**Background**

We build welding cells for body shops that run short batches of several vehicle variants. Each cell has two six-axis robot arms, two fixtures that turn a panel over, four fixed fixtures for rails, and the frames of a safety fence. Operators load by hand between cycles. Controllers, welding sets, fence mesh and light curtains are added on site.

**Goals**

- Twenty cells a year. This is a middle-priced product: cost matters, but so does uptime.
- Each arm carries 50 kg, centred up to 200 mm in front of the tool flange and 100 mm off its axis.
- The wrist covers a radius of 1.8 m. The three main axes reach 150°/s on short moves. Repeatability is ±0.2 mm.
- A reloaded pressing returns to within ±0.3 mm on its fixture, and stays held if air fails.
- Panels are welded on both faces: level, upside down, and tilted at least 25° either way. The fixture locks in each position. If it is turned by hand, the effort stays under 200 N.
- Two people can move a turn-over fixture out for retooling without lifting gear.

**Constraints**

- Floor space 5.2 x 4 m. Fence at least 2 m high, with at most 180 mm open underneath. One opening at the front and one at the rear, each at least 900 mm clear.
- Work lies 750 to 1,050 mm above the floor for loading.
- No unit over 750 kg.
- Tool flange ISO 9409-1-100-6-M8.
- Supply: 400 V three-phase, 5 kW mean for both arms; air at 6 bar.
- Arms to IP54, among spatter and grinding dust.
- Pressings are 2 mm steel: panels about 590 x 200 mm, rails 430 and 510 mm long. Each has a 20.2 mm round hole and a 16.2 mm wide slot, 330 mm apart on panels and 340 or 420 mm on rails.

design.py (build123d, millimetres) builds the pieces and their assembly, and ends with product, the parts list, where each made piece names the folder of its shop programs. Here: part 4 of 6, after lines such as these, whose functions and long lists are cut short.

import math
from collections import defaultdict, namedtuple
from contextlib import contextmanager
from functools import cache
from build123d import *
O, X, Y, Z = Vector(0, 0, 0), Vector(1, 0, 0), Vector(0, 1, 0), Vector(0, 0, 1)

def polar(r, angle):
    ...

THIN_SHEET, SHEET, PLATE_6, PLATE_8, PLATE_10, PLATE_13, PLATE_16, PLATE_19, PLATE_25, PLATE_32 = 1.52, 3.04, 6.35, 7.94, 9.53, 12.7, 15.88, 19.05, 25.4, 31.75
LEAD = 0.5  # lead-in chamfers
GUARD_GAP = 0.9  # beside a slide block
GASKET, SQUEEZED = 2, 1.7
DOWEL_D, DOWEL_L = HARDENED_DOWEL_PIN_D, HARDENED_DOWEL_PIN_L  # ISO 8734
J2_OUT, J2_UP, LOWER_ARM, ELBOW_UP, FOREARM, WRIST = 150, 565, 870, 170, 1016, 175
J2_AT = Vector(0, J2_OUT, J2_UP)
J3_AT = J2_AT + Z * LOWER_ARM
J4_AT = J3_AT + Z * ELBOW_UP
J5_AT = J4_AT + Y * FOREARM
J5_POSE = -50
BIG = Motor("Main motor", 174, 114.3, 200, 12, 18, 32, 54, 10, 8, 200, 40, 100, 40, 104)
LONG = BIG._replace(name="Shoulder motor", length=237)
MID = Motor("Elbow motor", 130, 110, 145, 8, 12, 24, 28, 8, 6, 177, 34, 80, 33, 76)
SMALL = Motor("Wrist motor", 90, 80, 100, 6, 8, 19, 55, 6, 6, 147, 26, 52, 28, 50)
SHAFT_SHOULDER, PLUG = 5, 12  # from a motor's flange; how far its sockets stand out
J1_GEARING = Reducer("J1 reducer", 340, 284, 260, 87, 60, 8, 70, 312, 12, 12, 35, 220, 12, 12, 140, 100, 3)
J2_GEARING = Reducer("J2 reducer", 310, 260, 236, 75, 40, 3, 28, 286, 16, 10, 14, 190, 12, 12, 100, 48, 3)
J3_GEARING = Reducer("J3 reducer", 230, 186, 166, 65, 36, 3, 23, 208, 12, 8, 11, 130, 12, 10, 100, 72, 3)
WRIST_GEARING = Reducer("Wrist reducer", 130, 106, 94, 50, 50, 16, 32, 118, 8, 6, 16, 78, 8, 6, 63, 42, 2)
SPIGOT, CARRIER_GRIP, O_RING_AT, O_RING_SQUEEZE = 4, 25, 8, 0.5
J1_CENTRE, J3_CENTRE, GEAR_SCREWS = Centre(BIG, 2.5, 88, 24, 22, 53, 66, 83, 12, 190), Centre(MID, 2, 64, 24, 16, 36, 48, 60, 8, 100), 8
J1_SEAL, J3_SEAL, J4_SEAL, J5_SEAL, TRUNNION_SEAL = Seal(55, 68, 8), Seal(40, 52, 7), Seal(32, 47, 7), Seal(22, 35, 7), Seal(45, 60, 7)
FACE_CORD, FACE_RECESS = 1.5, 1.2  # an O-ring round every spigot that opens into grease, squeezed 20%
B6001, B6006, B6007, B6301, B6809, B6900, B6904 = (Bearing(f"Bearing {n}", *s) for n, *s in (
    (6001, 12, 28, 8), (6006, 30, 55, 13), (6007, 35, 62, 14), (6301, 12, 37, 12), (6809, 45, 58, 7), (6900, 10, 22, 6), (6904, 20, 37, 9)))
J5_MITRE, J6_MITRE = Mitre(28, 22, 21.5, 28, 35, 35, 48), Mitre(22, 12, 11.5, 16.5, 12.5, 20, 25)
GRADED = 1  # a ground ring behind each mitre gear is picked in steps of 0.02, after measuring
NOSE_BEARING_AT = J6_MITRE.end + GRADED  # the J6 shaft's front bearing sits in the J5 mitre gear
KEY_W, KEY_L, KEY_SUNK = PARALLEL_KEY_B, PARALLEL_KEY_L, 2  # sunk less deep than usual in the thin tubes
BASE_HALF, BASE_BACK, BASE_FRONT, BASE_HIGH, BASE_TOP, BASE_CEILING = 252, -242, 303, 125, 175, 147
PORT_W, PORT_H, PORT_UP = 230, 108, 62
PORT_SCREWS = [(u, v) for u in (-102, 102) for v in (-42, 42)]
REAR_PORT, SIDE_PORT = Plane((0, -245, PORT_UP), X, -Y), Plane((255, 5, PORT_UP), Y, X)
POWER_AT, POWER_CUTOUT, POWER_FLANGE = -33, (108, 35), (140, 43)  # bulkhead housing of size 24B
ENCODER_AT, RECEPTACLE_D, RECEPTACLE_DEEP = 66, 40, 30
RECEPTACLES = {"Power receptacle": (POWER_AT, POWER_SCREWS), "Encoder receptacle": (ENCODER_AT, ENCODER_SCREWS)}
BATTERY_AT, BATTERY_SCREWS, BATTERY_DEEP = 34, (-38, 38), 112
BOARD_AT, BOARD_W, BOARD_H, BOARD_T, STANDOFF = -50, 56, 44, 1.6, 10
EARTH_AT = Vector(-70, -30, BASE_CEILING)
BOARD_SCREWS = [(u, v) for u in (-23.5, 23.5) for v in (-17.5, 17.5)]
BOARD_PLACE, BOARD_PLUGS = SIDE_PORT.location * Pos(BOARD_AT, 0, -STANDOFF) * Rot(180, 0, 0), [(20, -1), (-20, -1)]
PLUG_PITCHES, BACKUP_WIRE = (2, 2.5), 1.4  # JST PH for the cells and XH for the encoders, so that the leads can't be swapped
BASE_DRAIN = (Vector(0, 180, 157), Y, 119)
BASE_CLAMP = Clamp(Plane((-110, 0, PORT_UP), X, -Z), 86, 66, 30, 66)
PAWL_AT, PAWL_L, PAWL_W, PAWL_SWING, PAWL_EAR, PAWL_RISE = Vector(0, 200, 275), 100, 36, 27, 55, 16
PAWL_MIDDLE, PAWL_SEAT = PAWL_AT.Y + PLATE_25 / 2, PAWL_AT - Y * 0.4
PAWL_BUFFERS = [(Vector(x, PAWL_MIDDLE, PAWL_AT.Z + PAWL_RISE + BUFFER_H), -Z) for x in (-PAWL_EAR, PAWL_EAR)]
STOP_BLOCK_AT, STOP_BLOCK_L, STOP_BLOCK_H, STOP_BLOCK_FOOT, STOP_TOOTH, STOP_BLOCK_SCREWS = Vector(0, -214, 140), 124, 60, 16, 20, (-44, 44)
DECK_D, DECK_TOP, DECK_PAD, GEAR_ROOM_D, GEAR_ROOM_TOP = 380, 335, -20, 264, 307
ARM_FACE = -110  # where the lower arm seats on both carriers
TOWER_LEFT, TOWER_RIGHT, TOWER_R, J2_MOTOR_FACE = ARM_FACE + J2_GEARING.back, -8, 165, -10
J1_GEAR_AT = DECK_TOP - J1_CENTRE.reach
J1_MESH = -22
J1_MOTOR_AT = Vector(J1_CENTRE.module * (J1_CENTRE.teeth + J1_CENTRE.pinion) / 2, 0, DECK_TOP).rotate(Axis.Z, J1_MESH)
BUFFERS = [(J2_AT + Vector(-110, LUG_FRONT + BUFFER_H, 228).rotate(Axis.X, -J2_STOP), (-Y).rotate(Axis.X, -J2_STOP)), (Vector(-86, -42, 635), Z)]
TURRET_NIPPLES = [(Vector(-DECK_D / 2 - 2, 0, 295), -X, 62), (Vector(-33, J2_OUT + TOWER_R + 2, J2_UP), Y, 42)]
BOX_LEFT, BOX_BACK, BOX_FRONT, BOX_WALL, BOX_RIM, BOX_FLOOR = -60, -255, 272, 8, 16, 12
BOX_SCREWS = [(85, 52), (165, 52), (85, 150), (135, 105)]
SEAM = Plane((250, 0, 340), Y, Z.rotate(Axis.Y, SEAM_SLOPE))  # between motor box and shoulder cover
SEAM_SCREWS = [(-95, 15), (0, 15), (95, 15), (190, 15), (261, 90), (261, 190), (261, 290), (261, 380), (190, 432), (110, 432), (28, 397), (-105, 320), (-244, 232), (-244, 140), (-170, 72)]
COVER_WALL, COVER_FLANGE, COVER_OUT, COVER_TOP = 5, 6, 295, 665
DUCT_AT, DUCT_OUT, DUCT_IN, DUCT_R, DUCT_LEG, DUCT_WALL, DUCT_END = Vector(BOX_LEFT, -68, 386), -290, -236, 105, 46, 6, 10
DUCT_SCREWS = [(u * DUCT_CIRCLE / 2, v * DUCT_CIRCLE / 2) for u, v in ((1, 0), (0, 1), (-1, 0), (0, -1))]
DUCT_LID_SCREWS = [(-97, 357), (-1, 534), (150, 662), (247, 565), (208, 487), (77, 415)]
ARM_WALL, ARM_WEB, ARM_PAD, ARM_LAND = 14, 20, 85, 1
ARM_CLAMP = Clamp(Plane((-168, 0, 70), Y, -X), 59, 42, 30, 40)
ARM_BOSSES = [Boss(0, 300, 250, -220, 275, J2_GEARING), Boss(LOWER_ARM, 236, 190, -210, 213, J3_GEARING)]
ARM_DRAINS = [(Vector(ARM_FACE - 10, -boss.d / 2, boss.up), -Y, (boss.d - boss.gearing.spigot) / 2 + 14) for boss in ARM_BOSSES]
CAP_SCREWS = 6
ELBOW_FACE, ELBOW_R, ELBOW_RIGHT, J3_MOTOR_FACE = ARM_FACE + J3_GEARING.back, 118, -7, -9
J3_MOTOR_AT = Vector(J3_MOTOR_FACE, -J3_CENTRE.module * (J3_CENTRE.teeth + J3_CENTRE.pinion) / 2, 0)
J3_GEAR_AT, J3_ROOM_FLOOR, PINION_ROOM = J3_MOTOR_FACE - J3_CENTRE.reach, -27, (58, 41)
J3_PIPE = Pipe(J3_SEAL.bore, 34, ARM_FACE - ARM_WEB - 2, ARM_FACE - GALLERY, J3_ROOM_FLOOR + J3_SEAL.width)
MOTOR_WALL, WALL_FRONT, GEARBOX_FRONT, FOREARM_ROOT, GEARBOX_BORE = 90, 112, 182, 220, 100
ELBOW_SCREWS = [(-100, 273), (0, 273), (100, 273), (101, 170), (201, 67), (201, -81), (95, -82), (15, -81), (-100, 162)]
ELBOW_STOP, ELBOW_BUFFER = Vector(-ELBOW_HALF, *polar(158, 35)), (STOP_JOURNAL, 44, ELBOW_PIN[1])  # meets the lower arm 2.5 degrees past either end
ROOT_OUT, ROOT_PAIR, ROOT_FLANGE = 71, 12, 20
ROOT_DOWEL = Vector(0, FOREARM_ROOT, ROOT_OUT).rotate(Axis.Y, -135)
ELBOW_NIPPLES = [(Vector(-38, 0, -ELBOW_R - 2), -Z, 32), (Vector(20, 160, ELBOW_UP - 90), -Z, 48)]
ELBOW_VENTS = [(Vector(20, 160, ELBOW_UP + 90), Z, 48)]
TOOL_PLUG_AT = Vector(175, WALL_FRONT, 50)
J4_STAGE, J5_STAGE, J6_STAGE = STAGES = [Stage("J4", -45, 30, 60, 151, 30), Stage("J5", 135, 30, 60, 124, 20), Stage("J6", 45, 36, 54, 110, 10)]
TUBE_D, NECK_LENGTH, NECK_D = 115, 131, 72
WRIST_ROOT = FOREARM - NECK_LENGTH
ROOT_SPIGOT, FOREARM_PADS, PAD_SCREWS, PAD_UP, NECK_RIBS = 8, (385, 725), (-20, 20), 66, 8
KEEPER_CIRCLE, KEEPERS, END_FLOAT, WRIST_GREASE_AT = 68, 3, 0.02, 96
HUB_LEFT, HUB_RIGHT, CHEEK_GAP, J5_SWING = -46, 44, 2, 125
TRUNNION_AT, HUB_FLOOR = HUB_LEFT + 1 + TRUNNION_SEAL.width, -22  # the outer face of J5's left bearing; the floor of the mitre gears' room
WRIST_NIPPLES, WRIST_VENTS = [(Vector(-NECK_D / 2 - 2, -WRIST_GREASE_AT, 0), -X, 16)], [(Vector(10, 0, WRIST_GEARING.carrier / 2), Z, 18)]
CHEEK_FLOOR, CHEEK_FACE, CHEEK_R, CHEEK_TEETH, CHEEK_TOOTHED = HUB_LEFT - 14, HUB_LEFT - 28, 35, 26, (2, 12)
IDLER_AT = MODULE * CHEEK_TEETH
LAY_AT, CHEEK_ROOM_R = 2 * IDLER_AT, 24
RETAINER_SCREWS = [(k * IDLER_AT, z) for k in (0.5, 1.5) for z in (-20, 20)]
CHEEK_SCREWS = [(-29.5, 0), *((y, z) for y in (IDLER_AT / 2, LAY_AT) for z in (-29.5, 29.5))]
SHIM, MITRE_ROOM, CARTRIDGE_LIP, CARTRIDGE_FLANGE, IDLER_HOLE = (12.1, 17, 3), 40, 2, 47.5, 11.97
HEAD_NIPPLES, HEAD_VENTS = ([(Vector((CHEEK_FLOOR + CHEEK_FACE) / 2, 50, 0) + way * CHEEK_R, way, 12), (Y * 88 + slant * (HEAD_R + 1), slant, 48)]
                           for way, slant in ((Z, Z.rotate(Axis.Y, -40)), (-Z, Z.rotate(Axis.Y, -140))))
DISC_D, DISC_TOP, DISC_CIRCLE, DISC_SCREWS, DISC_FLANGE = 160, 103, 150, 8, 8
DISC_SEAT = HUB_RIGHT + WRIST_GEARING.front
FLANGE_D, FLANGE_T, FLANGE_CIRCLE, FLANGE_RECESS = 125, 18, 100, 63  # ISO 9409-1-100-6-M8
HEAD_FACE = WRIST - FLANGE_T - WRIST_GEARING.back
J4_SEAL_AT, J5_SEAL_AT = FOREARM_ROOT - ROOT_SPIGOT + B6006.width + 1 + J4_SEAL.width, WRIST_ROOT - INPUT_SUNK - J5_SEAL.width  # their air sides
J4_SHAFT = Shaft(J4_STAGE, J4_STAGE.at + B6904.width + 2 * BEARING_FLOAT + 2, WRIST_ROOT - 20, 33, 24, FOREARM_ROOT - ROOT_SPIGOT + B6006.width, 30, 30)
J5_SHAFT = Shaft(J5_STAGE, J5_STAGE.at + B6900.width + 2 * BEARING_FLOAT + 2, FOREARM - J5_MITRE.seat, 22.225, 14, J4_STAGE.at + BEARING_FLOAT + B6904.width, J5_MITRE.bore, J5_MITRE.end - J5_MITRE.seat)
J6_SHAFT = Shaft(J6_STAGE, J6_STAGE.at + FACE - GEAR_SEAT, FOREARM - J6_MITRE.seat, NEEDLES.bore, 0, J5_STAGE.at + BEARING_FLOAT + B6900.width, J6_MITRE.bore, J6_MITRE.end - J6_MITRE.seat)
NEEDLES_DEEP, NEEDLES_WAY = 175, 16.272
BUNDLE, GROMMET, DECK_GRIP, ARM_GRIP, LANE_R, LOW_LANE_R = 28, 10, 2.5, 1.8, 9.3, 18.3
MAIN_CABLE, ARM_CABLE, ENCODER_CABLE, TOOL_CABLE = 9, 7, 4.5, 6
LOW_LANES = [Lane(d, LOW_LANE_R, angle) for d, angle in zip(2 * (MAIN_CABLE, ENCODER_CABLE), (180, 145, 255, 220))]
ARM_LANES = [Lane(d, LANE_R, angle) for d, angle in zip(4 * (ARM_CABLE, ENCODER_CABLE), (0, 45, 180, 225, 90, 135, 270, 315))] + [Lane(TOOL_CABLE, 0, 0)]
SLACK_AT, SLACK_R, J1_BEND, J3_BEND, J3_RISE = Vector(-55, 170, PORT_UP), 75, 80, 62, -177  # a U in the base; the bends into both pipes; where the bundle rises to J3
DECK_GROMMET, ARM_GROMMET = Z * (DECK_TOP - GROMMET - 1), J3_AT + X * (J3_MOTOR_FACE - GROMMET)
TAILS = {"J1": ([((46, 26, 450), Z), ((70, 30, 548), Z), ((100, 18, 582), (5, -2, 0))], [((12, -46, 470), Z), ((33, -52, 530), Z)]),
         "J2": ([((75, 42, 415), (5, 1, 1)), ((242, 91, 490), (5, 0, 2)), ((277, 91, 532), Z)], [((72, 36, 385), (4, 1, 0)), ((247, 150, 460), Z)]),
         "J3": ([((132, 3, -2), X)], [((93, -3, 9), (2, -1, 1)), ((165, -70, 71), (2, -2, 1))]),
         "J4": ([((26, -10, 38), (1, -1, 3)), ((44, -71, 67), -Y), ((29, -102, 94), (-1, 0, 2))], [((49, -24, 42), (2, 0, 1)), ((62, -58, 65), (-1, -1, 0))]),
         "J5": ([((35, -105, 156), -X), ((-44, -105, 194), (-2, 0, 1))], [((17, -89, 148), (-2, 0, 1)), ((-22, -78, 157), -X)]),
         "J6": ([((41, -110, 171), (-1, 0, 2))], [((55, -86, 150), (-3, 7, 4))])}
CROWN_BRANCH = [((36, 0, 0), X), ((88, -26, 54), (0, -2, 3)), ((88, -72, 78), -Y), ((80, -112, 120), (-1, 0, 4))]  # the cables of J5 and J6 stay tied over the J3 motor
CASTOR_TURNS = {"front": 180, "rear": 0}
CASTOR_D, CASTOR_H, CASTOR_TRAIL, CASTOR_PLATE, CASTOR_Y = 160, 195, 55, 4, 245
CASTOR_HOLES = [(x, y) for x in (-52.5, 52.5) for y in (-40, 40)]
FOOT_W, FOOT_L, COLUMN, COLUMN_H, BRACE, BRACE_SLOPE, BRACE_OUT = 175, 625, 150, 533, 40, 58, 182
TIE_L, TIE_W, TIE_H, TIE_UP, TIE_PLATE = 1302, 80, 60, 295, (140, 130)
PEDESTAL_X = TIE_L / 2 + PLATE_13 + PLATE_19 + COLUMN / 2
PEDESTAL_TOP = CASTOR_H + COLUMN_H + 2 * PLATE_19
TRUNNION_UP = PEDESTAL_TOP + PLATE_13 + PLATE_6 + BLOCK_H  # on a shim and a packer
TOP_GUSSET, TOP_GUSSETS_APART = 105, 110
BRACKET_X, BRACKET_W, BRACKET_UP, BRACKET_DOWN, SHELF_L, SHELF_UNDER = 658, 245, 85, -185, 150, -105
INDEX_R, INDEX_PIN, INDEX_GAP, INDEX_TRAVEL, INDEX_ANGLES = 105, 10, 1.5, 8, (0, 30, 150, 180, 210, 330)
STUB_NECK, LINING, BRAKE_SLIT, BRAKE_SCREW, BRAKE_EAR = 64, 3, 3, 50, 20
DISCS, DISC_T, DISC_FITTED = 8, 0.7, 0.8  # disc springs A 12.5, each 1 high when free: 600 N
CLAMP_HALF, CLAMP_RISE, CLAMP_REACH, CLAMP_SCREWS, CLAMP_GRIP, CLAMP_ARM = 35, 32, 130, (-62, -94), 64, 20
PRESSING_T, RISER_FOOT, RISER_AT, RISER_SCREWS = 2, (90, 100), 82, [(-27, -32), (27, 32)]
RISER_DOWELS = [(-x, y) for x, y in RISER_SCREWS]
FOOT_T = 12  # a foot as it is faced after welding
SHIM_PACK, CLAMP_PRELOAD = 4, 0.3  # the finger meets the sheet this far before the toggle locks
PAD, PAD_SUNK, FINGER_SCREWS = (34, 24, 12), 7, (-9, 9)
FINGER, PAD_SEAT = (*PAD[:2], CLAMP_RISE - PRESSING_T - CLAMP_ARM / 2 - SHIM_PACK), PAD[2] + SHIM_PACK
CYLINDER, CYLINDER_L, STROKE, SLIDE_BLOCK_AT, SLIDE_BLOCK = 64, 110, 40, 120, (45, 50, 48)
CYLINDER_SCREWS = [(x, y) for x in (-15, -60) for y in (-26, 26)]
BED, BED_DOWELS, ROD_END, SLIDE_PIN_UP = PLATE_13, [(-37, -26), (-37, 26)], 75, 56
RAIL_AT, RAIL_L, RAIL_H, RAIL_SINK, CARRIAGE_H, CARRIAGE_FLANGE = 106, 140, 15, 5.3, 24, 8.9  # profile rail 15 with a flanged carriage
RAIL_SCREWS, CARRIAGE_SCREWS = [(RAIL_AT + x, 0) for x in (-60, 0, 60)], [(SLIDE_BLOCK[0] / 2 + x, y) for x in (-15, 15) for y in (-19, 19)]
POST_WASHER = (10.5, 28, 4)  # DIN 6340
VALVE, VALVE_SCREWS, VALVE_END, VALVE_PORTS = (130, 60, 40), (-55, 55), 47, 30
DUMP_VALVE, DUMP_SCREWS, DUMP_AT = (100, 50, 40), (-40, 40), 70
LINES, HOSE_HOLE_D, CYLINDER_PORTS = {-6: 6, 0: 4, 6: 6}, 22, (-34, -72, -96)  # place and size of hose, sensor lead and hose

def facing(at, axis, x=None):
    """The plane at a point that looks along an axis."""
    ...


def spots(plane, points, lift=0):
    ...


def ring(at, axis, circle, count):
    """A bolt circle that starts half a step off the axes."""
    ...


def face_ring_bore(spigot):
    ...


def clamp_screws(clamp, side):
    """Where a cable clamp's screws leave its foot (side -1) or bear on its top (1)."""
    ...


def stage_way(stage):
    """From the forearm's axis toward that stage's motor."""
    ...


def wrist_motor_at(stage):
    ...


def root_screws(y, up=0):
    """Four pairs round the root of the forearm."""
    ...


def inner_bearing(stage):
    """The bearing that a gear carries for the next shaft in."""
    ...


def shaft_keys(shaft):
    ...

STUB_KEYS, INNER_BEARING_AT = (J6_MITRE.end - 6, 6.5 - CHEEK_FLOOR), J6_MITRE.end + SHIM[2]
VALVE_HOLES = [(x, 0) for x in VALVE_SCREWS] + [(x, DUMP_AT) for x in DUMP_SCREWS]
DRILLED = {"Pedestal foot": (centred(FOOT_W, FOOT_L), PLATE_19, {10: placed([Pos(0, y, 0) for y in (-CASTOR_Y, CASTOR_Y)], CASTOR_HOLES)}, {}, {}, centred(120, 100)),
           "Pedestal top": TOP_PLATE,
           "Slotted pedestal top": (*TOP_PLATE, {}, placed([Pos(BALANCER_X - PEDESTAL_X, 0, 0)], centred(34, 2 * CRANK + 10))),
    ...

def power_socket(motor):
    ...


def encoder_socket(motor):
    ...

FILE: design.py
# ======== Putting it together
class Layout:
    """Gathers every copy in the order of assembly, with its body, joins, joints, drives and cables."""

    def __init__(self):
        self.places, self.bodies = defaultdict(list), defaultdict(list, floor=[])
        self.order, self.joins, self.joints, self.couples, self.drives, self.cables, self.tools, self.loops, self.followers = ([] for _ in range(9))
        self.screw_sizes, self.groups = {}, 0

    def begin(self, name, place):
        """Places, directions and bodies that follow are those of one machine of the cell."""
        self.name, self.place = name, place

    def own(self, body):
        return body if body == "floor" else f"{self.name} {body}"

    def point(self, at):
        return [round(v, 4) for v in (self.place * Pos(*at)).position]

    def way(self, way):
        return [round(v, 6) for v in (self.place * Pos(*Vector(way).normalized())).position - self.place.position]

    def move(self, by):
        return [round(v * by.length, 4) for v in self.way(by)]

    def step(self, names, way, travel=0, **more):
        """The way is a direction, or a list of moves from the place outward."""
        self.order.append({"put": names, **({"path": [self.move(by) for by in way]} if isinstance(way, list) else {"from": self.way(way), "travel": travel}), **more})

    def copy(self, piece, place, body="floor"):
        self.places[piece].append(self.place * (place.location if isinstance(place, Plane) else place))
        name = f"{piece}-{len(self.places[piece])}"
        self.bodies[self.own(body)].append(name)
        return name

    def put(self, piece, place, body="floor", way=Z, travel=300, **joins):
        name = self.copy(piece, place, body)
        self.step([name], way, travel)
        for kind, others in joins.items():
            self.joins += [[name, other, kind] for other in ([others] if isinstance(others, str) else others)]
        return name

    def unit(self, parts, place, way, travel=300):
        """The parts of one bought unit, each with its body."""
        names = [self.copy(piece, place * turn[0] if turn else place, body) for piece, body, *turn in parts]
        self.step(names, way, travel)
        return names

    def screws(self, d, length, heads, way, body="floor", singly=False, locked=False, **more):
        piece = f"Screw M{d}x{length}" + " with thread lock" * locked
        self.screw_sizes[piece] = (d, length)
        names = [self.copy(piece, facing(at, way), body) for at in heads]
        for some in [[name] for name in names] if singly else [names]:
            self.step(some, way, length + 40, **more)

    @contextmanager
    def aside(self, name, way=Z, travel=400):
        """What is built on the bench first, and then goes in as one."""
        self.groups += 1
        outer, self.order, group = self.order, [], f"{self.name} {name} {self.groups}"
        yield
        outer.append({"group": group, "steps": self.order})
        self.order = outer
        self.step(["@" + group], way, travel)

    def shifted(self, body, by):
        """A body's copies, each pushed out of the way for one step."""
        return {name: self.move(by) for name in self.bodies[self.own(body)]}

    def joint(self, name, on, moves, at, axis, kind="hinge", **more):
        self.joints.append({"name": self.own(name), "type": kind, "on": self.own(on), "moves": self.own(moves), "at": self.point(at), "axis": self.way(axis), **more})

    def follower(self, body, on, at, axis, drive, ratio, between, **more):
        """A shaft that turns with another joint."""
        self.joint(body, on, body, at, axis)
        self.couples.append({"follows": self.own(body), "drive": self.own(drive), "ratio": ratio, "between": between, **more})

    def drive(self, joint, by, rated, peak, speed, **more):
        self.drives.append({"joint": self.own(joint), "by": by[:2], "rated": rated, "peak": peak, "speed": speed, **more})

    def cable(self, d, finish, through):
        self.cables.append({"d": d, "finish": finish, "through": [[self.own(body), self.point(at), self.way(way)] for body, at, way in through]})


cell = Layout()


def along(at, axis, x=None):
    return facing(at, axis, x).location


def fit_bearing(bearing, at, axis, shaft, inner, outer, way):
    """Presses a bearing on its shaft; gives the outer ring, for its seat."""
    rings = cell.unit([(f"{bearing.name} inner ring", inner), (f"{bearing.name} outer ring", outer)], along(at, axis), way, 150)
    cell.joins.append([rings[0], shaft, "press"])
    return rings[1]


def fit_key(shaft_place, d, at, body, in_bore=False):
    """A key whose seat lies inside a bore comes along the shaft."""
    shaft = Plane(shaft_place)
    cell.put("Key", shaft_place * along((d / 2 - KEY_SUNK, 0, at), X, Z), body, [shaft.x_dir * KEY_W, -shaft.z_dir * 60] if in_bore else shaft.x_dir, 60)


def fit_face_ring(spigot, place, body):
    """Greased, it sticks to the flange round a spigot."""
    cell.put(f"O-ring {face_ring_bore(spigot)}", place * Pos(0, 0, FACE_RECESS / 2), body, Plane(place).z_dir, 150)


def fit_reducer(g, axis, place, case, carrier, shaft, carrier_turn=0, input_turn=0, o_ring=None):
    """A reducer with its dowel and the O-rings on its pilot and its spigot; gives case, carrier and input."""
    output, turn = "J6 reducer" if axis == "J6" else g.name, Rot(0, 0, carrier_turn)
    names = cell.unit([(f"{g.name} case", case), (f"{output} carrier", carrier, turn), (f"{axis} reducer input", shaft, Rot(0, 0, input_turn))], place, Z)
    cell.step([cell.copy(f"{g.name} O-ring", place * Pos(0, 0, o_ring or -g.back - O_RING_AT), case)], Plane(place).z_dir * (1 if o_ring else -1), 120)
    fit_face_ring(g.spigot, place, carrier)
    # The pin slides to the floor of its hole, and anaerobic retaining compound holds it: no press bears on the main bearings
    pin, sunk = ("Diamond pin", 0) if g is WRIST_GEARING else ("Dowel", DOWEL_L / 2)
    cell.put(pin, place * turn * Pos(g.circle / 2, 0, -sunk), carrier, Plane(place).z_dir, 80, glue=names[1])
    return names


def bolt_case(g, place, length, body):
    plane = Plane(place)
    cell.screws(g.case_screw, length, [(place * Pos(p)).position for p in ring(Z * (g.case_grip - g.back), Z, g.case_circle, g.case_count)], plane.z_dir, body, locked=True)


def bolt_carrier(g, place, grip, length, body):
    """Through the link into the carrier; with a grip below zero, through the carrier into the link."""
    cell.screws(g.screw, length, [(place * Pos(p)).position for p in ring(Z * grip, Z, g.circle, g.count)], Plane(place).z_dir * math.copysign(1, grip), body, locked=True)


def fit_motor(motor, axis, place, body, turn=0, pinion=None):
    """A motor, with its pinion if it has one; gives stator, rotor and pinion."""
    rotor, way, shaft = f"{axis} rotor", Plane(place).z_dir, place * Rot(0, 0, turn)
    with cell.aside(f"{axis} motor", -way, 450):
        names = cell.unit([(f"{motor.name} stator", body), (f"{motor.name} rotor", rotor, Rot(0, 0, turn)), (f"{motor.name} brake", body), (f"{motor.name} encoder", body)], place, Z)[:2]
        fit_face_ring(motor.pilot, place, body)
        if pinion:
            washer, thick, length = pinion
            names.append(cell.put(f"{axis} pinion", shaft, rotor, way))
            cell.put(washer, place * Pos(0, 0, motor.reach + 1), rotor, way)
            cell.screws(motor.end_screw, length, [place.position + way * (motor.reach + 1 + thick)], way, rotor, locked=True)
    heads = ring(place.position - way * motor.flange, way, motor.circle, 4)
    cell.screws(motor.screw, {12: 35, 8: 30, 6: 20}[motor.screw], heads, -way, body, locked=True)  # the lock seals the threads too
    return names


def fit_grease(place, body, nipples=(), vents=(), drains=()):
    """Plugs end just under the skin."""
    for piece, ways, sunk in (("Drain plug", drains, LEAD), ("Relief plug", vents, LEAD), ("Grease nipple", nipples, 0)):
        for mouth in (Plane(place * along(at, way)) for at, way, _ in ways):
            cell.put(piece, mouth.offset(-sunk), body, mouth.z_dir, 60)


def fit_cable_clamp(piece, clamp, screw, body, origin=O):
    at, out = origin + clamp.at.origin, clamp.at.z_dir
    cell.put(piece, along(at, Plane(on_harness(at)).z_dir, clamp.at.x_dir), body, out)
    cell.screws(6, screw, [origin + p for p in clamp_screws(clamp, 1)], out, body, locked=True)


def fit_centre_gear(piece, stage, place, body):
    plane = Plane(place)
    gear = cell.put(piece, place, body, plane.z_dir)
    cell.screws(6, stage.web + 8, [plane.from_local_coords(p) for p in ring(Z * stage.web, Z, stage.circle, GEAR_SCREWS)], plane.z_dir, body, locked=True)
    return gear


MOTOR_PLACES = {"J1": along(J1_MOTOR_AT, -Z, Y), "J2": along(J2_AT + X * J2_MOTOR_FACE, -X, -Y), "J3": along(J3_AT + J3_MOTOR_AT, -X, Y),
                **{stage.name: along(J3_AT + wrist_motor_at(stage), Y, -X) for stage in STAGES}}


def mesh_turn(place, toward, teeth):
    """How far a pinion is turned so that a gap faces its gear."""
    local = Plane(place).to_local_coords(place.position + toward)
    return math.degrees(math.atan2(local.Y, local.X)) + 180 / teeth


def build_base():
    base = cell.put("Base", Pos())
    cell.put("Cable pipe", Pos(), press=base)
    cell.put("Earth lug", along(EARTH_AT, -Z), way=-Z)
    cell.screws(6, 10, [EARTH_AT - Z], -Z)
    fit_cable_clamp("Base cable clamp", BASE_CLAMP, 80, "floor")
    fit_grease(Pos(), "floor", drains=[BASE_DRAIN])
    with cell.aside("connector plate", -Y):
        cell.put("Connector plate", REAR_PORT)
        for name, (u, screws) in RECEPTACLES.items():
            cell.put(name, REAR_PORT.location * Pos(u, 0, PLATE_6), way=-Y)
            cell.screws(4, 12, spots(REAR_PORT, [(u + a, b) for a, b in screws], PLATE_6 + 6), -Y)
    with cell.aside("battery plate", X):
        cell.put("Battery plate", SIDE_PORT)
        cell.put("Battery box", SIDE_PORT.location * Pos(BATTERY_AT, 0, 0) * Rot(180, 0, 0), way=-X)
        cell.screws(4, 12, spots(SIDE_PORT, [(BATTERY_AT + u, 0) for u in BATTERY_SCREWS], -6), -X)
        posts = [(BOARD_AT + u, v) for u, v in BOARD_SCREWS]
        cell.step([cell.copy("Standoff", along(at, -X)) for at in spots(SIDE_PORT, posts)], -X, 150)
        cell.put("Backup board", BOARD_PLACE, way=-X)
        cell.screws(3, 8, spots(SIDE_PORT, posts, -STANDOFF - BOARD_T), -X)
    for port in (REAR_PORT, SIDE_PORT):
        cell.screws(6, 16, spots(port, PORT_SCREWS, PLATE_6), port.z_dir)
    stop = cell.put("Stop block", along(STOP_BLOCK_AT + Y * PLATE_32 / 2, -Y))
    cell.screws(16, 35, [STOP_BLOCK_AT + Vector(x, 0, STOP_BLOCK_FOOT) for x in STOP_BLOCK_SCREWS], Z, locked=True)
    return stop


def build_shoulder():
    """Base, turret and lower arm, with the drives of J1 and J2."""
    turret = cell.put("Turret", Pos(), "turret")
    cell.put("Pipe seal", along(Z * (GEAR_ROOM_TOP + J1_SEAL.width), -Z), "turret", -Z, press=turret)
    place = along(Z * BASE_TOP, -Z)
    with cell.aside("J1 gearing", -Z):
        case, _, sleeve = fit_reducer(J1_GEARING, "J1", place, "turret", "floor", "J1 gear", input_turn=-J1_MESH)
        gear = fit_centre_gear("Centre gear", J1_CENTRE, Pos(0, 0, J1_GEAR_AT) * Rot(0, 0, J1_MESH), "J1 gear")
    bolt_case(J1_GEARING, place, 50, "turret")
    with cell.aside("base", -Z):
        stop = build_base()
    bolt_carrier(J1_GEARING, place, BASE_TOP - BASE_CEILING, 50, "floor")
    cell.put("Deck grommet", on_harness(DECK_GROMMET), "turret", Z, 40, press=turret)
    motor = fit_motor(BIG, "J1", MOTOR_PLACES["J1"], "turret", mesh_turn(MOTOR_PLACES["J1"], -J1_MOTOR_AT, J1_CENTRE.pinion), ("End washer M8", 4, 20))
    box = cell.put("Motor box", Pos(), "turret", Z, 450)
    cell.put("Duct grommet", along(DUCT_AT + X, X), "turret", -X, press=box)
    cell.screws(10, 25, spots(Plane.XY, BOX_SCREWS, DECK_TOP + BOX_FLOOR), Z, "turret")
    cell.joint("J1", "floor", "turret", Z * BASE_TOP, Z, range=[-180, 180])
    cell.follower("J1 gear", "turret", Z * J1_GEAR_AT, Z, "J1", 35, [sleeve, case], unit=True)
    cell.follower("J1 rotor", "turret", J1_MOTOR_AT, Z, "J1 gear", -J1_CENTRE.teeth / J1_CENTRE.pinion, [motor[2], gear])
    cell.drive("J1", motor, 1900, 4900, 175, brake=True)
    fit_grease(Pos(), "turret", TURRET_NIPPLES)
    for at, way in BUFFERS + PAWL_BUFFERS:
        cell.put("Stop buffer", along(at, way), "turret", way, 100)
    pawl = cell.put("Stop pawl", along(PAWL_AT + Y * PLATE_25, -Y), "pawl", Y)
    cell.put("Pawl pin", along(PAWL_SEAT, Y), "turret", Y, press=turret)
    cell.joint("pawl", "turret", "pawl", PAWL_AT, Y, range=[-PAWL_SWING, PAWL_SWING])
    cell.followers.append({"joint": cell.own("pawl"), "between": [pawl, stop], "pushed": True})

    place = along(J2_AT + X * ARM_FACE, -X)
    with cell.aside("J2 gearing", -X):
        _, carrier, sleeve = fit_reducer(J2_GEARING, "J2", place, "turret", "lower arm", "J2 rotor", input_turn=180)
    bolt_case(J2_GEARING, place, 30, "turret")
    motor = fit_motor(LONG, "J2", MOTOR_PLACES["J2"], "turret")
    with cell.aside("lower arm", -X):
        arm = cell.put("Lower arm", Pos(J2_AT), "lower arm")
        cell.put("Elbow cable pipe", along(J3_AT, X), "lower arm", X, press=arm)
        fit_grease(Pos(J2_AT), "lower arm", drains=ARM_DRAINS)
    bolt_carrier(J2_GEARING, place, ARM_WEB, 35, "lower arm")
    fit_cable_clamp("Arm cable clamp", ARM_CLAMP, 55, "lower arm", J2_AT)
    cell.joint("J2", "turret", "lower arm", J2_AT + X * ARM_FACE, -X, range=[-90, 135])  # the buffers stand 2 to 3 degrees beyond
    cell.follower("J2 rotor", "turret", J2_AT, -X, "J2", 131, [sleeve, carrier], unit=True)
    cell.drive("J2", motor, 3100, 7000, 175, brake=True)
    close_boss(ARM_BOSSES[0], "Shoulder cap")
    with cell.aside("duct", -X):
        duct = cell.put("Cable duct", Pos(), "turret")
        sleeve = cell.put("J2 cable sleeve", along(J2_AT + X * (DUCT_IN - DUCT_WALL), X), "turret", -X, press=duct)
        cell.put("V-ring", along(J2_AT + X * (ARM_BOSSES[0].face - SHEET), X), "turret", X, press=sleeve)
    cell.screws(6, 20, spots(facing(DUCT_AT, X), DUCT_SCREWS, -DUCT_END), -X, "turret")


def close_boss(boss, cap):
    face = J2_AT + Vector(boss.face, 0, boss.up)
    cell.put(cap, along(face, -X), "lower arm", -X)
    cell.screws(6, 12, ring(face - X * SHEET, X, boss.circle, CAP_SCREWS), -X, "lower arm")


HEAD_PLACE = Pos(J5_AT) * Rot(J5_POSE, 0, 0)
HEAD_WAY = Y.rotate(Axis.X, J5_POSE)


def mitre_turn(gear, place, mate):
    """How far a mitre gear is turned to mesh with its mate."""
    return (mesh_turn(place, Plane(mate).z_dir, gear.teeth) + mesh_turn(mate, Plane(place).z_dir, gear.teeth)) % (360 / gear.teeth)


def shaft_turn(stage):
    return -mitre_turn(J6_MITRE, along(J5_AT, -Y, stage_way(stage)), along(J5_AT, -X, HEAD_WAY)) if stage is J6_STAGE else 0


def shaft_place(stage):
    return along(J4_AT, Y, stage_way(stage)) * Rot(0, 0, shaft_turn(stage))


def build_forearm(got):
    """The wrist body with its three shafts goes into the forearm from the front; their gears follow from the rear."""
    forearm = cell.put("Forearm", Pos(J4_AT), "elbow")
    place = along(J4_AT + Y * WRIST_ROOT, Y)
    with cell.aside("wrist root", Y, 900):
        body = cell.put("Wrist body", Pos(J5_AT), "wrist")
        rings = cell.unit([(f"{B6809.name} inner ring", "head"), (f"{B6809.name} outer ring", "wrist")], along(J5_AT + X * TRUNNION_AT, X), -X, 150)
        cell.joins.append([rings[1], body, "press"])
        cell.put("Trunnion seal", along(J5_AT + X * (TRUNNION_AT - TRUNNION_SEAL.width), X), "wrist", -X, press=body)
        with cell.aside("inner shafts", -Y):
            for shaft, mitre in ((J5_SHAFT, "J5 mitre gear"), (J6_SHAFT, "J6 mitre gear")):
                axis, at = shaft.stage.name, shaft_place(shaft.stage)
                with cell.aside(f"{axis} shaft", Y, 950):
                    got[axis] = cell.put(f"{axis} drive shaft", at, f"{axis} shaft")
                    if shaft is J5_SHAFT:
                        cup, _ = cell.unit([("Needle bearing cup", "J5 shaft"), ("Needle bearing needles", "J5 shaft")], at * Pos(0, 0, shaft.end - NEEDLES_DEEP), Y)
                        cell.joins.append([cup, got[axis], "press"])
                    else:  # once the mesh is set, retaining compound holds the outer ring on its shoulder
                        race = fit_bearing(B6001, J5_AT - Y * NOSE_BEARING_AT, -Y, got[axis], "J6 shaft", "J5 shaft", Y)
                        cell.joins.append([race, got["J5 mitre"], "glue"])
                        cell.put("J6 mitre shim", along(J5_AT - Y * J6_MITRE.end, -Y), "J6 shaft", Y)
                    fit_key(at, shaft.nose, shaft_keys(shaft)[1], f"{axis} shaft")
                    got[f"{axis} mitre"] = cell.put(mitre, along(J5_AT, -Y, Plane(at).x_dir), f"{axis} shaft", Y, press=got[axis])
                    if shaft is J5_SHAFT:
                        cell.put("J5 mitre shim", along(J5_AT + Y * (B6007.width - J5_MITRE.end), Y), "J5 shaft", -Y, 900)
                        fit_bearing(B6007, J5_AT - Y * J5_MITRE.end, Y, got["J5 mitre"], "J5 shaft", "wrist", -Y)
                        cell.order[-1]["travel"] = 900
        cell.put("Bearing spacer", along(J5_AT, -Y), "wrist", -Y, 950)
        cell.put("Spacer shim", along(J5_AT - Y * (NECK_LENGTH - SPIGOT - GRADED), -Y), "wrist", -Y, 950)
        with cell.aside("J4 gearing", -Y, 900):
            got["J4 reducer"] = fit_reducer(WRIST_GEARING, "J4", place, "elbow", "wrist", "J4 shaft", input_turn=-J4_STAGE.angle)
            cell.put("J5 tube seal", along(J4_AT + Y * J5_SEAL_AT, Y), "J4 shaft", Y, press=got["J4 reducer"][2])
        bolt_carrier(WRIST_GEARING, place, -CARRIER_GRIP, 35, "wrist")
        with cell.aside("J4 shaft", -Y, 900):
            got["J4"] = cell.put("J4 drive shaft", shaft_place(J4_STAGE), "J4 shaft")
            fit_key(shaft_place(J4_STAGE), J4_STAGE.shaft, shaft_keys(J4_SHAFT)[1], "J4 shaft")
    bolt_case(WRIST_GEARING, place, 30, "elbow")
    back = J4_AT + Y * (FOREARM_ROOT - ROOT_SPIGOT)
    cell.put("J4 tube seal", along(J4_AT + Y * J4_SEAL_AT, -Y), "elbow", -Y, press=forearm)
    fit_bearing(B6006, back, Y, got["J4"], "J4 shaft", "elbow", -Y)
    cell.step([cell.copy("End washer M5", along(at, -Y), "elbow") for at in ring(back, Y, KEEPER_CIRCLE, KEEPERS)], -Y, 150)
    cell.screws(5, 12, ring(back - Y * 2, Y, KEEPER_CIRCLE, KEEPERS), -Y, "elbow", locked=True)
    fit_face_ring(GEARBOX_BORE, along(J4_AT + Y * FOREARM_ROOT, -Y), "elbow")
    outer = None
    for shaft in (J4_SHAFT, J5_SHAFT, J6_SHAFT):
        stage, name = shaft.stage, f"{shaft.stage.name} shaft"
        if outer:
            bearing = inner_bearing(outer)
            fit_bearing(bearing, J4_AT + Y * (shaft.shoulder - bearing.width), Y, got[stage.name], name, f"{outer.name} shaft", -Y)
        fit_key(shaft_place(stage), stage.shaft, shaft_keys(shaft)[0], name)
        got[f"{stage.name} gear"] = cell.put(f"{stage.name} gear", shaft_place(stage) * Pos(0, 0, stage.at), name, -Y, press=got[stage.name])
        outer = stage


def in_head(points):
    return [(HEAD_PLACE * Pos(p)).position for p in points]

def build_head(got):
    """The head slides over the wrist body; its gears go in from the left, and the reducers from the right and the front."""
    g = WRIST_GEARING
    head = cell.put("Wrist head", HEAD_PLACE, "head", HEAD_WAY)
    shafts = {}
    for name, out in (("cross shaft", 0), ("lay shaft", LAY_AT)):
        at = J5_AT + HEAD_WAY * out
        place = along(at, -X, HEAD_WAY)
        with cell.aside(name, -X):
            shaft = cell.put("Cross shaft", place, name)
            fit_bearing(B6301, at - X * INNER_BEARING_AT, -X, shaft, name, "head", X)
            fit_bearing(B6301, at + X * CHEEK_FLOOR, X, shaft, name, "head", -X)
            cell.put("Bearing cartridge", place, "head", X, press=head)
            cell.put("Shim ring", place * Pos(0, 0, J6_MITRE.end), name, X)
            for key in STUB_KEYS:
                fit_key(place, B6301.bore, key, name)
            shafts[name] = place, shaft, cell.put("J6 mitre gear", place, name, X, press=shaft)
    cell.put("Bearing retainer", HEAD_PLACE * Plane.YZ.offset(CHEEK_FLOOR - THIN_SHEET).location, "head", -X)
    cell.screws(3, 6, in_head(spots(Plane.YZ, RETAINER_SCREWS, CHEEK_FLOOR - THIN_SHEET)), -X, "head", locked=True)
    for name, (place, shaft, mitre) in shafts.items():  # the cheek gears go on warm
        got[name] = mitre, cell.put("Cheek gear", place * Pos(0, 0, -CHEEK_FLOOR), name, -X, press=shaft)
    at = J5_AT + HEAD_WAY * IDLER_AT + X * CHEEK_FLOOR
    with cell.aside("idler", -X):
        axle = cell.put("Idler axle", along(at, -X), "head", press=head)
        race = fit_bearing(B6001, at - X * SHIM[2], -X, axle, "head", "idler", X)
        got["idler"] = cell.put("Idler gear", along(at, -X, HEAD_WAY) * Rot(0, 0, 180 / CHEEK_TEETH), "idler", X, press=race)
        cell.put("Shim ring", along(at, -X), "head", X)
    cell.put("Gear lid", HEAD_PLACE * Plane.YZ.offset(CHEEK_FACE - SHEET).location, "head", -X)
    cell.screws(4, 12, in_head(spots(Plane.YZ, CHEEK_SCREWS, CHEEK_FACE - SHEET)), -X, "head")

    place = along(J5_AT + X * HUB_RIGHT, -X, HEAD_WAY)
    wheel = along(J5_AT, X, HEAD_WAY)
    turn = mitre_turn(J5_MITRE, wheel, along(J5_AT, -Y, stage_way(J5_STAGE)))
    with cell.aside("J5 gearing", X):
        got["J5 reducer"] = fit_reducer(g, "J5", place, "head", "wrist", "J5 input", carrier_turn=J5_POSE, input_turn=-turn, o_ring=-g.front + O_RING_AT / 2)
        cell.put("J5 input shim", wheel * Pos(0, 0, J5_MITRE.end), "J5 input", -X)
        fit_key(wheel * Rot(0, 0, turn), J5_MITRE.bore, (J5_MITRE.seat + J5_MITRE.end) / 2, "J5 input", in_bore=True)
        got["J5 wheel"] = cell.put("J5 mitre gear", wheel * Rot(0, 0, turn), "J5 input", -X, press=got["J5 reducer"][2])
    bolt_carrier(g, along(J5_AT + X * HUB_RIGHT, -X), -CARRIER_GRIP, 35, "wrist")
    cell.screws(g.case_screw, 25, in_head(ring(X * (HUB_RIGHT + g.back), X, g.case_circle, g.case_count)), X, "head", locked=True)
    cell.put("J5 cover", HEAD_PLACE * along(X * DISC_SEAT, X), "head", X)
    cell.screws(4, 16, in_head(ring(X * (DISC_SEAT + DISC_FLANGE), X, DISC_CIRCLE, DISC_SCREWS)), X, "head")

    place = along(J5_AT + HEAD_WAY * (WRIST - FLANGE_T), HEAD_WAY)
    wheel = along(J5_AT + HEAD_WAY * LAY_AT, HEAD_WAY)
    turn = mitre_turn(J6_MITRE, wheel, shafts["lay shaft"][0])
    with cell.aside("J6 gearing", HEAD_WAY):
        got["J6 reducer"] = fit_reducer(g, "J6", place, "head", "flange", "J6 input", input_turn=turn)
        cell.put("J6 mitre shim", wheel * Pos(0, 0, J6_MITRE.end), "J6 input", -HEAD_WAY)
        fit_key(wheel * Rot(0, 0, turn), J6_MITRE.bore, (J6_MITRE.seat + J6_MITRE.end) / 2, "J6 input")
        got["J6 wheel"] = cell.put("J6 mitre gear", wheel * Rot(0, 0, turn), "J6 input", -HEAD_WAY, press=got["J6 reducer"][2])
    bolt_case(g, place, 25, "head")
    flange = cell.put("Tool flange", place, "flange", HEAD_WAY)
    bolt_carrier(g, place, 10, 20, "flange")
    cell.tools.append({"on": flange, "at": cell.point(J5_AT + HEAD_WAY * WRIST), "payload_kg": 50})


def couple_wrist(got):
    # The three shafts are coaxial, so a turn of J4 carries the J5 and J6 trains round once, and one of J5 the J6 train: the controller adds that turn to their motors.
    # Each couple gives a train's ratio to its own axis, and each drive the axis that it turns with
    cell.joint("J4", "elbow", "wrist", J4_AT + Y * WRIST_ROOT, Y, range=[-360, 360])
    cell.joint("J5", "wrist", "head", J5_AT, X, range=[-125 - J5_POSE, 125 - J5_POSE])
    cell.joint("J6", "head", "flange", J5_AT + HEAD_WAY * (WRIST - FLANGE_T), HEAD_WAY, range=[-360, 360])
    cell.follower("J4 shaft", "elbow", J4_AT + Y * FOREARM_ROOT, Y, "J4", 50, got["J4 reducer"][:0:-1], unit=True)
    cell.follower("J5 input", "wrist", J5_AT + X * DISC_SEAT, X, "J5", 50, got["J5 reducer"][::-2], unit=True)
    cell.follower("J5 shaft", "elbow", J4_AT + Y * J4_STAGE.at, Y, "J5 input", 1, [got["J5 mitre"], got["J5 wheel"]])
    cell.follower("J6 input", "head", J5_AT + HEAD_WAY * HEAD_FACE, HEAD_WAY, "J6", 50, got["J6 reducer"][:0:-1], unit=True)
    cell.follower("lay shaft", "head", J5_AT + HEAD_WAY * LAY_AT + X * HUB_LEFT, X, "J6 input", 1, [got["lay shaft"][0], got["J6 wheel"]])
    cell.follower("idler", "head", J5_AT + HEAD_WAY * IDLER_AT + X * CHEEK_FLOOR, X, "lay shaft", -1, [got["idler"], got["lay shaft"][1]])
    cell.follower("cross shaft", "head", J5_AT + X * HUB_LEFT, X, "idler", -1, [got["cross shaft"][1], got["idler"]])
    cell.follower("J6 shaft", "elbow", J4_AT + Y * J5_STAGE.at, Y, "cross shaft", -1, [got["J6 mitre"], got["cross shaft"][0]])
    for stage, rated, peak, speed, past in ((J4_STAGE, 245, 612, 250, None), (J5_STAGE, 245, 612, 250, "J4"), (J6_STAGE, 190, 480, 355, "J5")):
        axis, motor = stage.name, got[f"{stage.name} motor"]
        cell.follower(f"{axis} rotor", "elbow", MOTOR_PLACES[axis].position, Y, f"{axis} shaft", -stage.teeth / stage.pinion, [motor[2], got[f"{axis} gear"]])
        cell.drive(axis, motor, rated, peak, speed, brake=True, **({"with": cell.own(past)} if past else {}))


def build_upper_arm():
    got = {}
    housing = cell.put("Elbow housing", Pos(J3_AT), "elbow")
    cell.put("Dowel", along(J4_AT + ROOT_DOWEL - Y * DOWEL_L / 2, Y), "elbow", Y, press=housing)
    cell.put("Elbow pipe seal", along(J3_AT + X * J3_PIPE.end, -X), "elbow", -X, press=housing)
    cell.put("Arm grommet", on_harness(ARM_GROMMET), "elbow", X, 40, press=housing)
    cell.put("Elbow gasket", along(J3_AT + X * J3_MOTOR_FACE, X), "elbow", X, glue=housing)
    fit_grease(Pos(J3_AT), "elbow", ELBOW_NIPPLES, ELBOW_VENTS)
    place = along(J3_AT + X * ARM_FACE, -X)
    with cell.aside("J3 gearing", -X):
        case, _, sleeve = fit_reducer(J3_GEARING, "J3", place, "elbow", "lower arm", "J3 gear")
        gear = fit_centre_gear("J3 centre gear", J3_CENTRE, along(J3_AT + X * J3_GEAR_AT, X), "J3 gear")
    bolt_case(J3_GEARING, place, 30, "elbow")
    motor = fit_motor(MID, "J3", MOTOR_PLACES["J3"], "elbow", mesh_turn(MOTOR_PLACES["J3"], Y, J3_CENTRE.pinion), ("Wide end washer M6", 3, 16))
    with cell.aside("J3 stop", -X):
        pin = cell.put("Elbow stop pin", along(J3_AT + ELBOW_STOP, -X), "elbow", press=housing)
        cell.put("Elbow buffer", along(J3_AT + ELBOW_STOP, -X), "elbow", X, press=pin)
    cell.joint("J3", "lower arm", "elbow", J3_AT + X * ARM_FACE, X, range=[-80, 190])
    cell.follower("J3 gear", "elbow", J3_AT + X * J3_GEAR_AT, X, "J3", 49, [sleeve, case], unit=True)
    cell.follower("J3 rotor", "elbow", J3_AT + J3_MOTOR_AT, X, "J3 gear", -J3_CENTRE.teeth / J3_CENTRE.pinion, [motor[2], gear])
    cell.drive("J3", motor, 1200, 3000, 175, brake=True)
    with cell.aside("forearm", Y):
        build_forearm(got)
    cell.screws(10, 40, [J4_AT + p for p in root_screws(FOREARM_ROOT + ROOT_FLANGE)], Y, "elbow", singly=True, locked=True)
    for stage in STAGES:
        at = MOTOR_PLACES[stage.name]
        turn = mesh_turn(at, -stage_way(stage), stage.pinion) - shaft_turn(stage) * stage.teeth / stage.pinion
        got[f"{stage.name} motor"] = fit_motor(SMALL, stage.name, at, "elbow", turn, ("End washer M6", 3, 16))
    build_head(got)
    fit_grease(Pos(J5_AT), "wrist", WRIST_NIPPLES, WRIST_VENTS)
    fit_grease(HEAD_PLACE, "head", HEAD_NIPPLES, HEAD_VENTS)
    cell.put("Tool receptacle", along(J3_AT + TOOL_PLUG_AT, Y), "elbow", Y)
    couple_wrist(got)
    cell.put("Elbow cover", Pos(J3_AT), "elbow", -Y)
    cell.screws(5, 30, [J3_AT + p for p in spots(Plane.XZ, ELBOW_SCREWS, 2 - WALL_FRONT)], Y, "elbow", singly=True)


def build_arm():
    with cell.aside("arm", Z, 2000):
        build_shoulder()
        with cell.aside("upper arm", X):
            build_upper_arm()
        bolt_carrier(J3_GEARING, along(J3_AT + X * ARM_FACE, -X), ARM_WEB, 40, "lower arm")
        close_boss(ARM_BOSSES[1], "Elbow cap")
        cell.put("Duct lid", Plane.YZ.offset(DUCT_OUT - SHEET), "turret", -X)
        cell.screws(4, 12, spots(Plane.YZ, DUCT_LID_SCREWS, DUCT_OUT - SHEET), -X, "turret")
        cell.put("Shoulder gasket", SEAM.offset((SQUEEZED - GASKET) / 2), "turret", X, 400)
        cell.put("Shoulder cover", SEAM.offset(SQUEEZED), "turret", X, 400)
        cell.screws(6, 16, spots(SEAM, SEAM_SCREWS, SQUEEZED + COVER_FLANGE), SEAM.z_dir, "turret")
    lay_harness()


def lane(path, radius, angle):
    """One cable's own line in a bundle that follows a path without twisting."""
    last = Vector(path[0][2]).normalized()
    aside, line = facing(O, last).from_local_coords(polar(radius, angle)), []
    for body, at, way in path:
        way = Vector(way).normalized()
        if last.cross(way).length > 1e-6:
            aside = aside.rotate(Axis(O, last.cross(way)), last.get_angle(way))
        line.append((body, Vector(at) + aside, way))
        last = way
    return line


def contact(receptacle, u, v):
    """A place on the back of one of the base's receptacles."""
    return REAR_PORT.from_local_coords((receptacle + u, v, PLATE_6 - RECEPTACLE_DEEP))


def harness_ways():
    """The bundle's middle line through J1, and on to the elbow. It passes each axis on its centre and only twists, between two clamps, and is laid straight at mid range:
    J1 turns 830 of it by 180 degrees either way, J2 590 by 113, and J3 920 by 135."""
    def held(body, at, way, length):
        return [(body, at, way), (body, at + way * length, way)]
    pipe = [*held("floor", BASE_CLAMP.at.origin - Y * BASE_CLAMP.width / 2, Y, BASE_CLAMP.width), *(("floor", SLACK_AT + out * SLACK_R, out.cross(Z)) for out in (-X, Y, X)),
            ("floor", (0, J1_BEND, PORT_UP), -Y), ("floor", (0, 0, PORT_UP + J1_BEND), Z), *held("turret", DECK_GROMMET, Z, GROMMET)]
    slant, clamp = Vector(0, J2_OUT - DUCT_AT.Y, J2_UP - DUCT_AT.Z).normalized(), ARM_CLAMP.at.origin - Z * ARM_CLAMP.width / 2
    up_arm = [("turret", (-8, -36, 386), (-2, -8, 1)), ("turret", DUCT_AT + X * 10, -X), ("turret", DUCT_AT - X * 165, -X), ("turret", DUCT_AT - X * 206 + slant * 41, slant),
              ("turret", J2_AT - X * 266 - slant * 38, slant), ("turret", J2_AT - X * 228, X), *held("lower arm", J2_AT + clamp, Z, ARM_CLAMP.width),
              ("lower arm", J3_AT + Vector(J3_RISE, 0, -J3_BEND), Z), ("lower arm", J3_AT + X * (J3_RISE + J3_BEND), X), *held("elbow", ARM_GROMMET, X, GROMMET)]
    return pipe, up_arm


def on_harness(at):
    """A place on the bundle, turned as its cables lie there."""
    pipe, up_arm = harness_ways()
    _, beside, way = min(lane(pipe + up_arm, 1, 0), key=lambda point: (point[1] - at).length)
    return along(at, way, way.cross(beside - at).cross(way))


def lay_harness():
    """A motor cable and an encoder cable for each axis, and a cable for the tool's signals"""
    pipe, up_arm = harness_ways()
    branch = [("elbow", J3_AT + Vector(at), to) for at, to in CROWN_BRANCH]
    for n, (axis, place) in enumerate(MOTOR_PLACES.items()):
        motor, body = {"J1": BIG, "J2": LONG, "J3": MID}.get(axis, SMALL), "turret" if n < 2 else "elbow"
        power = (power_socket(motor) + Vector(7, 0, PLUG / 2), -Plane(place).x_dir) if motor is MID else (power_socket(motor), Plane(place).z_dir)  # J3's plug is an angled one
        for k, (socket, way) in enumerate((power, (encoder_socket(motor), Plane(place).y_dir))):
            d, radius, angle = (LOW_LANES + ARM_LANES)[2 * n + k]
            start = contact(ENCODER_AT, *polar(11, 180 - 60 * n)) if k else contact(POWER_AT, 15 * (n - 2.5), 0)
            origin = O if n < 2 else J3_AT
            through = [("floor", start, Y), *lane(pipe + up_arm * (n > 1) + branch * (n > 3), radius, angle), *((body, origin + Vector(at), to) for at, to in TAILS[axis][k]), (body, (place * Pos(socket)).position, way)]
            cell.cable(d, "green rubber" if k else "black rubber", through)
    tail = [((88, 13, 17), (1, 1, 1)), (TOOL_PLUG_AT + Y * (MOTOR_WALL - WALL_FRONT), Y)]
    cell.cable(TOOL_CABLE, "grey rubber", [("floor", contact(ENCODER_AT, 0, 0), Y), *pipe, *up_arm, *(("elbow", J3_AT + Vector(at), to) for at, to in tail)])
    cell.cable(3.5, "#9acd32 rubber", [("floor", contact(POWER_AT, -48, 10), Y), ("floor", EARTH_AT + Vector(8, 0, -12), Z)])
    for k, finish in enumerate(("red rubber", "black rubber")):  # cells to board, board to the encoder receptacle
        slack = [("floor", (x, y, 20 + 3 * k), way) for x, y, way in ((125, 0, Y), (95, 100, -X), (62, 0, -Y))]  # lets the plate come right out
        battery, output = (("floor", (BOARD_PLACE * Pos(x, y + pitch * k, BOARD_T)).position) for (x, y), pitch in zip(BOARD_PLUGS, PLUG_PITCHES))
        cell.cable(BACKUP_WIRE, finish, [("floor", SIDE_PORT.from_local_coords((BATTERY_AT - 30, -4 * k, -60)), -Y), (*battery, X)])
        cell.cable(BACKUP_WIRE, finish, [(*output, -X), *slack, ("floor", contact(ENCODER_AT, 16, -3 * k), -Y)])


def fit_dowels(place, points, body, into):
    for at in points:
        cell.put("Dowel", place * Pos(*at, -DOWEL_L / 2), body, Plane(place).z_dir, 40, press=into)


def fit_rest_pad(place, body):
    """The place is on the pressing's underside."""
    cell.put("Shim pack", place * Pos(0, 0, -PAD_SEAT), body)
    cell.put("Rest pad", place * Pos(0, 0, -PAD[2]), body)
    cell.screws(6, 20, spots(Plane(place), [(x, 0) for x in FINGER_SCREWS], -PAD_SUNK), Z, body, locked=True)


def fit_riser(place, work, size, body, plate):
    fit_dowels(place * Pos(RISER_AT, 0, 0), RISER_DOWELS, body, plate)
    with cell.aside("riser"):
        foot = cell.put("Riser foot", place * Pos(RISER_AT, 0, 0), body)
        cell.put(f"{size} clamp riser", place * Plane.XZ.offset(-PLATE_19 / 2).location, body, weld=foot)
    cell.screws(8, 25, spots(Plane(place), [(RISER_AT + x, y) for x, y in RISER_SCREWS], FOOT_T), Z, body)
    fit_rest_pad(place * Pos(CLAMP_REACH, 0, work), body)


def fit_clamp(place, work, size, body, number):
    """A power clamp whose finger holds the pressing down on the riser's nose."""
    plane, joint = Plane(place), f"clamp {number}"
    pivot = place * Pos(0, 0, work + CLAMP_RISE)
    with cell.aside("clamp"):
        unit = cell.unit([(f"{size} power clamp", body), (f"{size} clamp arm", joint)], pivot, Z)
        cell.put("Shim pack", place * Pos(CLAMP_REACH, 0, work + PRESSING_T + FINGER[2]), joint, -Z)
        cell.put("Clamp finger", place * Pos(CLAMP_REACH, 0, work + PRESSING_T), joint, -Z)
        cell.screws(6, 35, [(pivot * Pos(CLAMP_REACH + x, 0, CLAMP_ARM / 2)).position for x in FINGER_SCREWS], Z, joint, locked=True)
    cell.screws(8, 80, [(pivot * Pos(CLAMP_HALF - CLAMP_GRIP, 0, z)).position for z in CLAMP_SCREWS], -plane.x_dir, body)
    cell.joint(joint, body, joint, pivot.position, -plane.y_dir, range=[-round(math.degrees(CLAMP_PRELOAD / CLAMP_REACH), 2), 90])
    cell.drive(joint, unit, *{"Cradle": (60, 160), "Table": (95, 380)}[size], 120, brake=True)


def fit_slide(place, body, number):
    """A cylinder that pushes a locating pin along a ball rail; gives its moving copies, drawn back."""
    plane, joint, bed = Plane(place), f"slide {number}", place * Pos(0, 0, BED)
    up, ahead, slide = plane.z_dir, plane.x_dir, bed * Pos(SLIDE_BLOCK_AT, 0, CARRIAGE_H)
    with cell.aside("slide unit", [up * 12, -ahead * 400]):
        plate = cell.put("Slide bed", place, body)
        cell.put("Slide end plate", bed * along(X, X), body, up, weld=plate)
        for y in (-SLIDE_BLOCK[1] / 2 - GUARD_GAP, SLIDE_BLOCK[1] / 2 + GUARD_GAP + PLATE_10):
            cell.put("Slide guide", bed * Plane.XZ.offset(-y).location, body, up, weld=plate)
        cell.unit([("Profile rail", body), ("Rail carriage", joint, Pos(SLIDE_BLOCK_AT, 0, 0))], bed, up)
        *free, covered = spots(Plane(bed), RAIL_SCREWS, RAIL_H - RAIL_SINK)
        cell.screws(4, 20, free, up, body)
        cell.screws(4, 20, [covered], up, body, aside=cell.shifted(joint, -ahead * STROKE))
        carried = cell.put("Slide block", slide, joint, up)
        cell.screws(5, 55, spots(Plane(slide), CARRIAGE_SCREWS, SLIDE_BLOCK[2]), up, joint)
        cell.put("Slide pin", bed * along((SLIDE_BLOCK_AT + SLIDE_BLOCK[0], 0, SLIDE_PIN_UP), X), joint, ahead, press=carried)
        cell.step([cell.copy("Floating joint", bed * along((ROD_END, 0, CYLINDER / 2), X), joint)], [-ahead * 20, up * 100])
        unit = cell.unit([("Slide cylinder", body), ("Piston rod", joint)], bed, -ahead)
    cell.screws(6, 90, spots(plane, CYLINDER_SCREWS, BED + CYLINDER), up, body)
    cell.joint(joint, body, joint, (bed * Pos(0, 0, CYLINDER / 2)).position, -ahead, "slide", range=[0, STROKE])
    cell.drive(joint, unit, 630, 750, 200)
    return cell.shifted(joint, -ahead * STROKE)


def fit_pins(top, under, points, work, size, body):
    for (x, y), pin in zip(points, ("Datum pin", "Locating pin")):
        post = cell.put(f"{size} pin post", Pos(x, y, top), body)
        cell.put(pin, Pos(x, y, top + work), body, press=post)
        cell.put("Washer M10", along((x, y, under), -Z), body, -Z)
    cell.screws(10, 30, spots(Plane.XY, points, under - POST_WASHER[2]), -Z, body)


def fit_valves(under, body, plate):
    """The valve island and its dump valve under a plate, and a grommet in each of the plate's hose holes."""
    for x, y in DRILLED[plate.split("-")[0]][3][HOSE_HOLE_D]:
        cell.put("Hose grommet", Pos(x, y, under), body, -Z, 40, press=plate)
    cell.put("Valve island", Pos(0, 0, under) * Rot(180, 0, 0), body, -Z)
    cell.put("Dump valve", Pos(0, DUMP_AT, under) * Rot(180, 0, 0), body, -Z)
    cell.screws(6, 16, spots(Plane.XY, VALVE_HOLES, under - 6), -Z, body)
    for x, d in ((-10, 6), (10, 4)):  # air and switched 24 V, on to the island
        cell.cable(d, "black rubber", [(body, (x, y, under - 20), -Y) for y in (DUMP_AT - DUMP_VALVE[1] / 2, VALVE[1] / 2)])


def lay_hoses(body, under, top, row, hole, ports):
    """Two hoses and a lead from an end of the valve island, along the plate's underside and up through a hole, to their ports (point, way in)"""
    out = X * math.copysign(1, hole[0])
    for side, (port, way) in zip(LINES, ports):
        at = Vector(*hole) + Y * side
        cell.cable(LINES[side], "black rubber", [(body, out * VALVE_END + Vector(0, row + side, under - VALVE_PORTS), out), (body, at - out * 32 + Z * (under - VALVE_PORTS), out), (body, at + Z * under, Z), (body, at + Z * top, Z), (body, port, way)])


def build_pedestal(turn):
    """The right pedestal carries the index plunger's bracket, the left one the gas spring."""
    end = Rot(0, 0, turn)
    place, out = end * Pos(PEDESTAL_X, 0, CASTOR_H), X.rotate(Axis.Z, turn)
    foot = cell.put("Pedestal foot", place)
    column = cell.put("Column", place * Pos(0, 0, PLATE_19 + COLUMN_H / 2) * end, weld=foot)
    for side in (-1, 1):
        middle = out * PEDESTAL_X + Vector(0, side * (COLUMN + BRACE_OUT) / 2, CASTOR_H + PLATE_19 + BRACE_OUT * math.tan(math.radians(BRACE_SLOPE)) / 2)
        cell.put("Brace", Pos(middle) * Rot(0, 0, -90 * side) * Rot(0, 90 - BRACE_SLOPE, 0), way=Y * side + Z, weld=[foot, column])
    top = cell.put("Slotted pedestal top" if turn else "Pedestal top", place * Pos(0, 0, PLATE_19 + COLUMN_H), weld=column)
    for side in (-1, 1):
        for x in (-TOP_GUSSETS_APART / 2, TOP_GUSSETS_APART / 2):
            corner = out * PEDESTAL_X + Vector(x + side * PLATE_10 / 2, side * COLUMN / 2, PEDESTAL_TOP - PLATE_19)
            cell.put("Top gusset", along(corner, -X * side, Y * side), way=Y * side, weld=[top, column])
    cell.put("Tie pad", end * along((TIE_L / 2 + PLATE_13, 0, TIE_UP), X), way=-out, weld=column)
    if not turn:
        cell.put("Plunger bracket", along((BRACKET_X + PLATE_8 + INDEX_GAP, 0, TRUNNION_UP), X), weld=top)
    for y in (-CASTOR_Y, CASTOR_Y):
        cell.unit([("Castor fork", "floor"), ("Castor wheel", "floor")], place * Pos(0, y, 0) * Rot(0, 0, CASTOR_TURNS[cell.name] - turn), -Z)
        cell.screws(10, 20, spots(Plane(place * Pos(0, y, 0)), CASTOR_HOLES, -CASTOR_PLATE), -Z)


def fit_drag_brake(place):
    ear = (place * Pos(BRAKE_SCREW, BRAKE_EAR, PLATE_13 / 2)).position
    with cell.aside("drag brake", -X):
        collar = cell.put("Brake collar", place)
        cell.put("Brake lining", place, way=X, glue=collar)
        cell.put("Disc springs", Pos(ear))
        cell.screws(6, 40, [ear + Z * DISCS * DISC_FITTED], Z, locked=True)
